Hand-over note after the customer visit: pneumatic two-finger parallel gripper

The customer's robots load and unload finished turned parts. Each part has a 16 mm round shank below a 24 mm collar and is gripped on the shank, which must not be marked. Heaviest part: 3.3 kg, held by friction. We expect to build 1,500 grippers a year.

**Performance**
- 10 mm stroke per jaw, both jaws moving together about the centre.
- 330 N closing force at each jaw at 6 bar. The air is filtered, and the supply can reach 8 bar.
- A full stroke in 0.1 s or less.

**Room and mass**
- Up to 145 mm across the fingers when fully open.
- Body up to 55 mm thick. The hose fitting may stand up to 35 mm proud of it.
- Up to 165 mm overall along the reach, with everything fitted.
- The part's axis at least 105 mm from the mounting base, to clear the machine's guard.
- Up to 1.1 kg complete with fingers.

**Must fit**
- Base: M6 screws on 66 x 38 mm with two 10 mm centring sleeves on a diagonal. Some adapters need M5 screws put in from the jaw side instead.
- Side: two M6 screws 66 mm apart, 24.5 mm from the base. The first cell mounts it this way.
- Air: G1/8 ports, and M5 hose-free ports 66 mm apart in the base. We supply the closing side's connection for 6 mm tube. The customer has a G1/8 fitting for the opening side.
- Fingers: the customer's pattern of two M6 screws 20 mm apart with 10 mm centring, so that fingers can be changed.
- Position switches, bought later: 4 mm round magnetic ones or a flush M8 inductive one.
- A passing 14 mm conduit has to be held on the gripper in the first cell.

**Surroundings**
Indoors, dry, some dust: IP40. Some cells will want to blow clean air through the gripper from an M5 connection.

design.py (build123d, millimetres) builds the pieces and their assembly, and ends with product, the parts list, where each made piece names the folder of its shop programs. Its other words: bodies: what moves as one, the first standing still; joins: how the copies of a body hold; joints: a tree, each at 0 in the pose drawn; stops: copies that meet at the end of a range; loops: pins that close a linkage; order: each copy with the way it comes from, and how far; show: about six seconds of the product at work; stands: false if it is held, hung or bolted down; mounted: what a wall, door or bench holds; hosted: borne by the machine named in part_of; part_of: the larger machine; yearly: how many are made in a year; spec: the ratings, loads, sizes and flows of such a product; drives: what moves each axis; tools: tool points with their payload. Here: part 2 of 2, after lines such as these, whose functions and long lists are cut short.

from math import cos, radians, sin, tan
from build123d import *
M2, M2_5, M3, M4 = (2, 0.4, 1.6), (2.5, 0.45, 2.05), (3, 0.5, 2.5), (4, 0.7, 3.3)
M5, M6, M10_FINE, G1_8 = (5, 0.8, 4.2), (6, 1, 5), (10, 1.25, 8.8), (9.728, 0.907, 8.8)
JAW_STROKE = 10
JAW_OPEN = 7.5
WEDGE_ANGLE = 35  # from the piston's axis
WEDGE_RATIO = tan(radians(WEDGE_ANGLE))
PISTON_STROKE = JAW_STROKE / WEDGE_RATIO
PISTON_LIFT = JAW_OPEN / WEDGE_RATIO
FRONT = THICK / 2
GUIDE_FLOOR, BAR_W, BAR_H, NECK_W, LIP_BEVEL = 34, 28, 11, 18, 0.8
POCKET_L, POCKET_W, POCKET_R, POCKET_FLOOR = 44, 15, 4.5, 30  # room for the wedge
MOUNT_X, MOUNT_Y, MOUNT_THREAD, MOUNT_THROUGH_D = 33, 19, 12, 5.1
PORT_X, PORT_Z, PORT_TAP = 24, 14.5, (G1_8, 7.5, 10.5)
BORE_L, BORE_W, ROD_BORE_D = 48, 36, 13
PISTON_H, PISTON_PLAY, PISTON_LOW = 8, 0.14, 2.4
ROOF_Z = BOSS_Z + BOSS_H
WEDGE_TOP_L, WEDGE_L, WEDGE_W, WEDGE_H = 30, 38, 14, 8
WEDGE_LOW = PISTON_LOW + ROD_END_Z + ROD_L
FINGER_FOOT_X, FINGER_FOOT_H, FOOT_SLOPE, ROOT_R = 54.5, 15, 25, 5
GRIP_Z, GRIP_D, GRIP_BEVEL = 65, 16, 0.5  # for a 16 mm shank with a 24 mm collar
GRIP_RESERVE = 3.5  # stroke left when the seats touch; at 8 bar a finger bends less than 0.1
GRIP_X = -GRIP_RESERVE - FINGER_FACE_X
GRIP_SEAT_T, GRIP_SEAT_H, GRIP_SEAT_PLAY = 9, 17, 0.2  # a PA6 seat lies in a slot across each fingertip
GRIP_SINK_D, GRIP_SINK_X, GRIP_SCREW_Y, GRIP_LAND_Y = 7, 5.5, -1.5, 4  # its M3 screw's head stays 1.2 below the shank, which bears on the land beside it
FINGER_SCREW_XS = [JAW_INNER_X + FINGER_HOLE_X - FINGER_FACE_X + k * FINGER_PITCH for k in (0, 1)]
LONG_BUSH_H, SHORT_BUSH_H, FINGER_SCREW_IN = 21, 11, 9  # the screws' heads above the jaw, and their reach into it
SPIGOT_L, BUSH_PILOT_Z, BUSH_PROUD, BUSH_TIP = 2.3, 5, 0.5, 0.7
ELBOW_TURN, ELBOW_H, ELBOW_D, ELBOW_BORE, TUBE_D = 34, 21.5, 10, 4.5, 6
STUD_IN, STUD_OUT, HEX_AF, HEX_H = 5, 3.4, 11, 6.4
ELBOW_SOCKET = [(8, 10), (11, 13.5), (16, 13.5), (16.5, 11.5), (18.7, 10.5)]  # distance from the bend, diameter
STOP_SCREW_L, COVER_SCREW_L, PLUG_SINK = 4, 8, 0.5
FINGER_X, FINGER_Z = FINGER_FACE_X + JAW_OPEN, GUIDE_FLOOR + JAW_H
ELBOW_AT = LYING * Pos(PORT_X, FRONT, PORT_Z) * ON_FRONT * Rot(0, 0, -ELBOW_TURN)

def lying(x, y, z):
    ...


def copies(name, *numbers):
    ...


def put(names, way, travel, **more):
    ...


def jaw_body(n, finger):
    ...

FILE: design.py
def jaw_group(n, end):
    return {"group": f"jaw {n}", "steps": [{"put": [f"Base jaw-{n}"]}, *[put([f"{name}-{n}"], end, 40) for name in ("Cam spring", "Switch cam", "Cam screw")]]}


def finger_group(n, finger, front):
    return {"group": f"finger {n}", "steps": [{"put": [finger]}, put([f"Grip seat-{n}"], front, 15), put([f"Seat screw-{n}"], front, 20), put([f"Long bush-{n}"], BASE, 30)]}


def bush_thread(male, x):
    return [{"male": male, "d": M10_FINE[0], "pitch": M10_FINE[1], "from": [x, 0, BUSH_PILOT_Z], "to": [x, 0, LONG_BUSH_H - BUSH_PROUD]}]


def hook(side, body):
    a = radians(WEDGE_ANGLE)
    at = lying(side * WEDGE_TOP_L / 2, 0, WEDGE_LOW + PISTON_LIFT + WEDGE_H)
    return {"type": "slot", "between": [body, "piston"], "at": at, "axis": [0, 0, 1], "along": [side * sin(a), cos(a), 0]}


LEFT, RIGHT, BASE, FINGERS, UP = [-1, 0, 0], [1, 0, 0], [0, 1, 0], [0, -1, 0], [0, 0, 1]
OLIVE = "#8e9670 anodised aluminium"
ELBOW = "push-in swivel elbow R1/8 for 6 mm tube"
JAW_RANGE = [-JAW_OPEN, JAW_STROKE - JAW_OPEN]
CLOSED, OPEN = -PISTON_LIFT, PISTON_STROKE - PISTON_LIFT
GRIPPING = CLOSED + GRIP_RESERVE / WEDGE_RATIO

# Supply: filtered air, 2.5 to 8 bar, from a 5/2 valve in the cell; there is no electric part.
# At 6 bar the piston pushes with 870 N and pulls with 790 N; the wedge gives 725 N opening and 660 N closing at about 60 %.
product = {
    "name": "Pneumatic two-finger parallel gripper, size 100",
    "yearly": 1500,
    "pieces": {
        "Housing": {"folder": "housing", "material": "aluminium 7075-T6", "finish": OLIVE},
        "Cylinder cover": {"folder": "cover", "material": "aluminium 7075-T6", "finish": OLIVE},
        "Piston": {"folder": "piston", "material": "aluminium 6061-T6", "finish": "aluminium"},
        "Wedge hook": {"folder": "wedge_hook", "material": "case-hardening steel 16MnCr5", "finish": "steel"},
        "Base jaw": {"folder": "base_jaw", "material": "case-hardening steel 16MnCr5", "finish": "#6f6c6a steel"},
        "Left finger": {"folder": "left_finger", "material": "aluminium 7075-T6", "finish": "#9fa022 anodised aluminium", "threads": bush_thread(False, -FINGER_SCREW_XS[0])},
        "Grip seat": {"folder": "grip_seat", "material": "PA6", "finish": "#2c2c2e plastic"},
        "Right finger": {"folder": "right_finger", "material": "aluminium 7075-T6", "finish": "#9fa022 anodised aluminium", "threads": bush_thread(False, FINGER_SCREW_XS[0])},
        "Top plate": {"folder": "top_plate", "material": "stainless steel 304", "finish": "stainless steel"},
        "Long bush": {"folder": "long_bush", "material": "alloy steel 42CrMo4", "finish": "blackened steel", "threads": bush_thread(True, 0)},
        "Short bush": {"folder": "short_bush", "material": "alloy steel 42CrMo4", "finish": "blackened steel"},
        "Switch cam": {"folder": "switch_cam", "material": "free-cutting steel 11SMnPb30", "finish": "zinc steel"},
        "Cam spring": {"folder": "cam_spring", "material": "spring steel", "finish": "steel"},
        "Sensor stop": {"folder": "sensor_stop", "material": "stainless steel 303", "finish": "#70736b steel"},
        "Sensor bracket": {"folder": "sensor_bracket", "material": "PA6-GF30", "finish": "#2c2c2e plastic"},
        "Piston seal": {"bought": "X-ring 40x1.8 NBR", "material": "rubber NBR", "finish": "black rubber"},
        "Cover seal": {"bought": "O-ring 48x1 NBR", "material": "rubber NBR", "finish": "black rubber"},
        "Rod seal": {"bought": "ORING 12.5x1.5", "material": "rubber NBR"},
        "Magnet": {"bought": "MAGNET 4x3"},
        "Cover screw": {"bought": "DIN 7984 M4x8 low-head cap screw", "material": "steel", "finish": "zinc steel",
                        "threads": [{"male": True, "d": M4[0], "pitch": M4[1], "from": [0, 0, 0], "to": [0, 0, -COVER_SCREW_L]}]},
        "Cover dowel": {"bought": "ISO2338 3x8"},
        "Piston screw": {"bought": "ISO10642 M6x12"},
        "Plate screw": {"bought": "ISO10642 M3x8"},
        "Seat screw": {"bought": "ISO10642 M3x10"},
        # The finger screws are drawn up to 10 kN (12 N m), steel on steel; at 8 bar the grip lifts the long bush with 0.9 kN and tips it with 18 N m of the 24 that would open the joint.
        "Long finger screw": {"bought": "ISO4762 M6x30"},
        "Finger screw": {"bought": "ISO4762 M6x20"},
        "Cam screw": {"bought": "ISO4762 M2.5x25", "finish": "zinc steel"},
        "Bracket screw": {"bought": "ISO4762 M2.5x14", "finish": "zinc steel"},  # the third is only snug until a switch lies in the bore
        "Strap screw": {"bought": "ISO4762 M5x8", "finish": "zinc steel"},
        "Mounting screw": {"bought": "ISO4762 M6x40", "finish": "zinc steel", "hosted": True},
        "Port plug": {"bought": "ISO4026 M5x4", "finish": "zinc steel"},
        "Riser plug": {"bought": "ISO4026 M3x3"},
        "Stop screw": {"bought": "ISO4026 M2x4"},
        "Strap washer": {"bought": "ISO7089 M5"},
        "Conduit strap": {"bought": "one-hole conduit strap 14 mm", "material": "steel", "finish": "zinc steel"},
        "Elbow": {"bought": ELBOW, "material": "brass", "finish": "nickel",
                  "threads": [{"male": True, "d": G1_8[0], "pitch": G1_8[1], "from": [0, 0, STUD_OUT], "to": [0, 0, -STUD_IN]}]},
        "Release ring": {"bought": ELBOW, "material": "acetal (POM)", "finish": "#1f9a68 plastic"},
        "Name plate": {"bought": "self-adhesive label 24 x 9.4, blank", "material": "PET", "finish": "#1b2540 plastic"},
        "Tag": {"bought": "self-adhesive label 36 x 18, blank", "material": "PET", "finish": "#2e2f33 plastic"},
    },
    "bodies": {
        "housing": ["Housing-1"],
        "piston": ["Piston-1", "Piston seal-1", "Piston screw-1", "Wedge hook-1", *copies("Magnet", 1, 2)],
        "left jaw": jaw_body(1, "Left finger-1"),
        "right jaw": jaw_body(2, "Right finger-1"),
    },
    "joins": [["Magnet-1", "Piston-1", "glue"], ["Magnet-2", "Piston-1", "glue"], ["Name plate-1", "Housing-1", "glue"], ["Tag-1", "Housing-1", "glue"],
              *[[dowel, "Housing-1", "press"] for dowel in copies("Cover dowel", 1, 2)],
              *[[plug, "Housing-1", "glue"] for plug in (*copies("Port plug", 1, 2, 3), "Riser plug-1")],
              ["Piston screw-1", "Piston-1", "glue"],
              ["Piston screw-1", "Wedge hook-1", "glue"],
              *[[screw, "Housing-1", "glue"] for screw in (*copies("Cover screw", 1, 2, 3, 4), *copies("Plate screw", 1, 2, 3, 4), *copies("Bracket screw", 1, 2, 3), "Strap screw-1")],
              ["Seat screw-1", "Left finger-1", "glue"], ["Seat screw-2", "Right finger-1", "glue"],
              *[[f"{screw}-{n}", f"Base jaw-{n}", "glue"] for n in (1, 2) for screw in ("Long finger screw", "Finger screw")]],
    "joints": [
        {"name": "piston", "type": "slide", "on": "housing", "moves": "piston", "at": lying(0, 0, POCKET_FLOOR), "axis": FINGERS, "range": [CLOSED, OPEN]},
        {"name": "left jaw", "type": "slide", "on": "housing", "moves": "left jaw", "at": lying(-MOUNT_X, 0, GUIDE_FLOOR + BAR_H / 2), "axis": LEFT, "range": JAW_RANGE},
        {"name": "right jaw", "type": "slide", "on": "housing", "moves": "right jaw", "at": lying(MOUNT_X, 0, GUIDE_FLOOR + BAR_H / 2), "axis": RIGHT, "range": JAW_RANGE},
    ],
    "loops": [hook(-1, "left jaw"), hook(1, "right jaw")],
    "stops": [{"joint": "piston", "at": CLOSED, "between": ["Piston-1", "Cylinder cover-1"]}, {"joint": "piston", "at": OPEN, "between": ["Piston-1", "Housing-1"]}],
    "drives": [{"joint": "piston", "by": ["Housing-1", "Piston-1"], "rated": 790, "peak": 1050, "speed": 200}],  # pulling, at 6 and at 8 bar
    "tools": [{"on": "Grip seat-2", "at": lying(FINGER_X + GRIP_X + GRIP_D / 2, GRIP_LAND_Y, FINGER_Z + GRIP_Z), "payload_kg": 3.3}],
    "order": [
        {"put": ["Housing-1"]},
        put(["Port plug-1", "Port plug-2", "Riser plug-1"], BASE, 20),
        put(copies("Cover dowel", 1, 2), BASE, 20),
        put(["Port plug-3"], UP, 10),
        put(["Rod seal-1"], FINGERS, 35),
        jaw_group(1, LEFT), put(["@jaw 1"], LEFT, 50),
        jaw_group(2, RIGHT), put(["@jaw 2"], RIGHT, 50),
        # The jaws stand 14 +- 1.5 out of the housing; the rod finds its bore first, then the wings enter their slots and draw the jaws in.
        put(["Wedge hook-1"], FINGERS, 45, aside={name: [side * WEDGE_L / 3, 0, 0] for n, side in ((1, -1), (2, 1)) for name in jaw_body(n, "")[:4]}),
        {"group": "piston", "steps": [{"put": ["Piston-1"]}, put(copies("Magnet", 1, 2), FINGERS, 10), put(["Piston seal-1"], FINGERS, 10)]},
        put(["@piston"], BASE, 30),
        put(["Piston screw-1"], BASE, 30),
        {"group": "cover", "steps": [{"put": ["Cylinder cover-1"]}, put(["Cover seal-1"], FINGERS, 10)]},
        put(["Sensor stop-1"], BASE, 40),
        put(["Stop screw-1"], UP, 10),
        put(["@cover"], BASE, 15),
        put(copies("Cover screw", 1, 2, 3, 4), BASE, 20),
        put(["Top plate-1"], FINGERS, 10),
        put(copies("Plate screw", 1, 2, 3, 4), FINGERS, 15),
        put(["Sensor bracket-1"], LEFT, 25),
        put(copies("Bracket screw", 1, 2, 3), LEFT, 25),
        put(["Name plate-1", "Tag-1"], UP, 10),
        finger_group(1, "Left finger-1", RIGHT), put(["@finger 1"], FINGERS, 15),
        finger_group(2, "Right finger-1", LEFT), put(["@finger 2"], FINGERS, 15),
        put(copies("Short bush", 1, 2), FINGERS, 30),
        put([*copies("Long finger screw", 1, 2), *copies("Finger screw", 1, 2)], FINGERS, 90),
        put(["Elbow-1", "Release ring-1"], UP, 15),
        put(["Conduit strap-1"], BASE, 10),
        put(["Strap washer-1"], BASE, 25),
        put(["Strap screw-1"], BASE, 30),
        put(["Mounting screw-1"], UP, 65),
    ],
    "show": [
        {"move": {"piston": OPEN}, "seconds": 0.7},
        {"move": {"piston": GRIPPING}, "seconds": 1.2},
        {"move": {"piston": GRIPPING}, "seconds": 0.6},
        {"move": {"piston": OPEN}, "seconds": 1},
        {"move": {"piston": CLOSED}, "seconds": 1.3},
        {"move": {"piston": 0}, "seconds": 1.2},
    ],
    "stands": False,
    "mounted": ["Housing-1"],
    "part_of": "industrial robot",
    "spec": {
        "grams": 1040,
        "size": [2 * (FINGER_X + FINGER_FOOT_X), None, None],
        "ip": 40,
        "work": [{"drive": "piston", "by": "fluid", "out": "right jaw", "travel": JAW_STROKE, "newtons": 330, "rated": 790}],
        "loads": [{"in": "Housing-1", "bar": 8},
                  *[{"on": finger, "newtons": 330, "way": [side, 0, 0], "at": lying(side * (FINGER_X + GRIP_SEAT_T), GRIP_LAND_Y, FINGER_Z + GRIP_Z)}
                    for side, finger in ((-1, "Left finger-1"), (1, "Right finger-1"))]],
        "mates": [["Housing-1", "G1/8"], ["Housing-1", "M6"], ["Housing-1", "M5"], ["Base jaw-1", "M6"]],
        "flows": [{"of": "air", "bar": 8, "in": lying(-PORT_X, FRONT - 2, PORT_Z), "out": lying(0, -BORE_W / 3, PISTON_LOW + 1), "bore": 1.5},
                  {"of": "air", "bar": 8, "in": list((ELBOW_AT * Pos(ELBOW_SOCKET[1][0], 0, ELBOW_H)).position), "out": lying(-BORE_W / 2, 0, ROOF_Z - 1), "bore": 1.5}],
    },
}
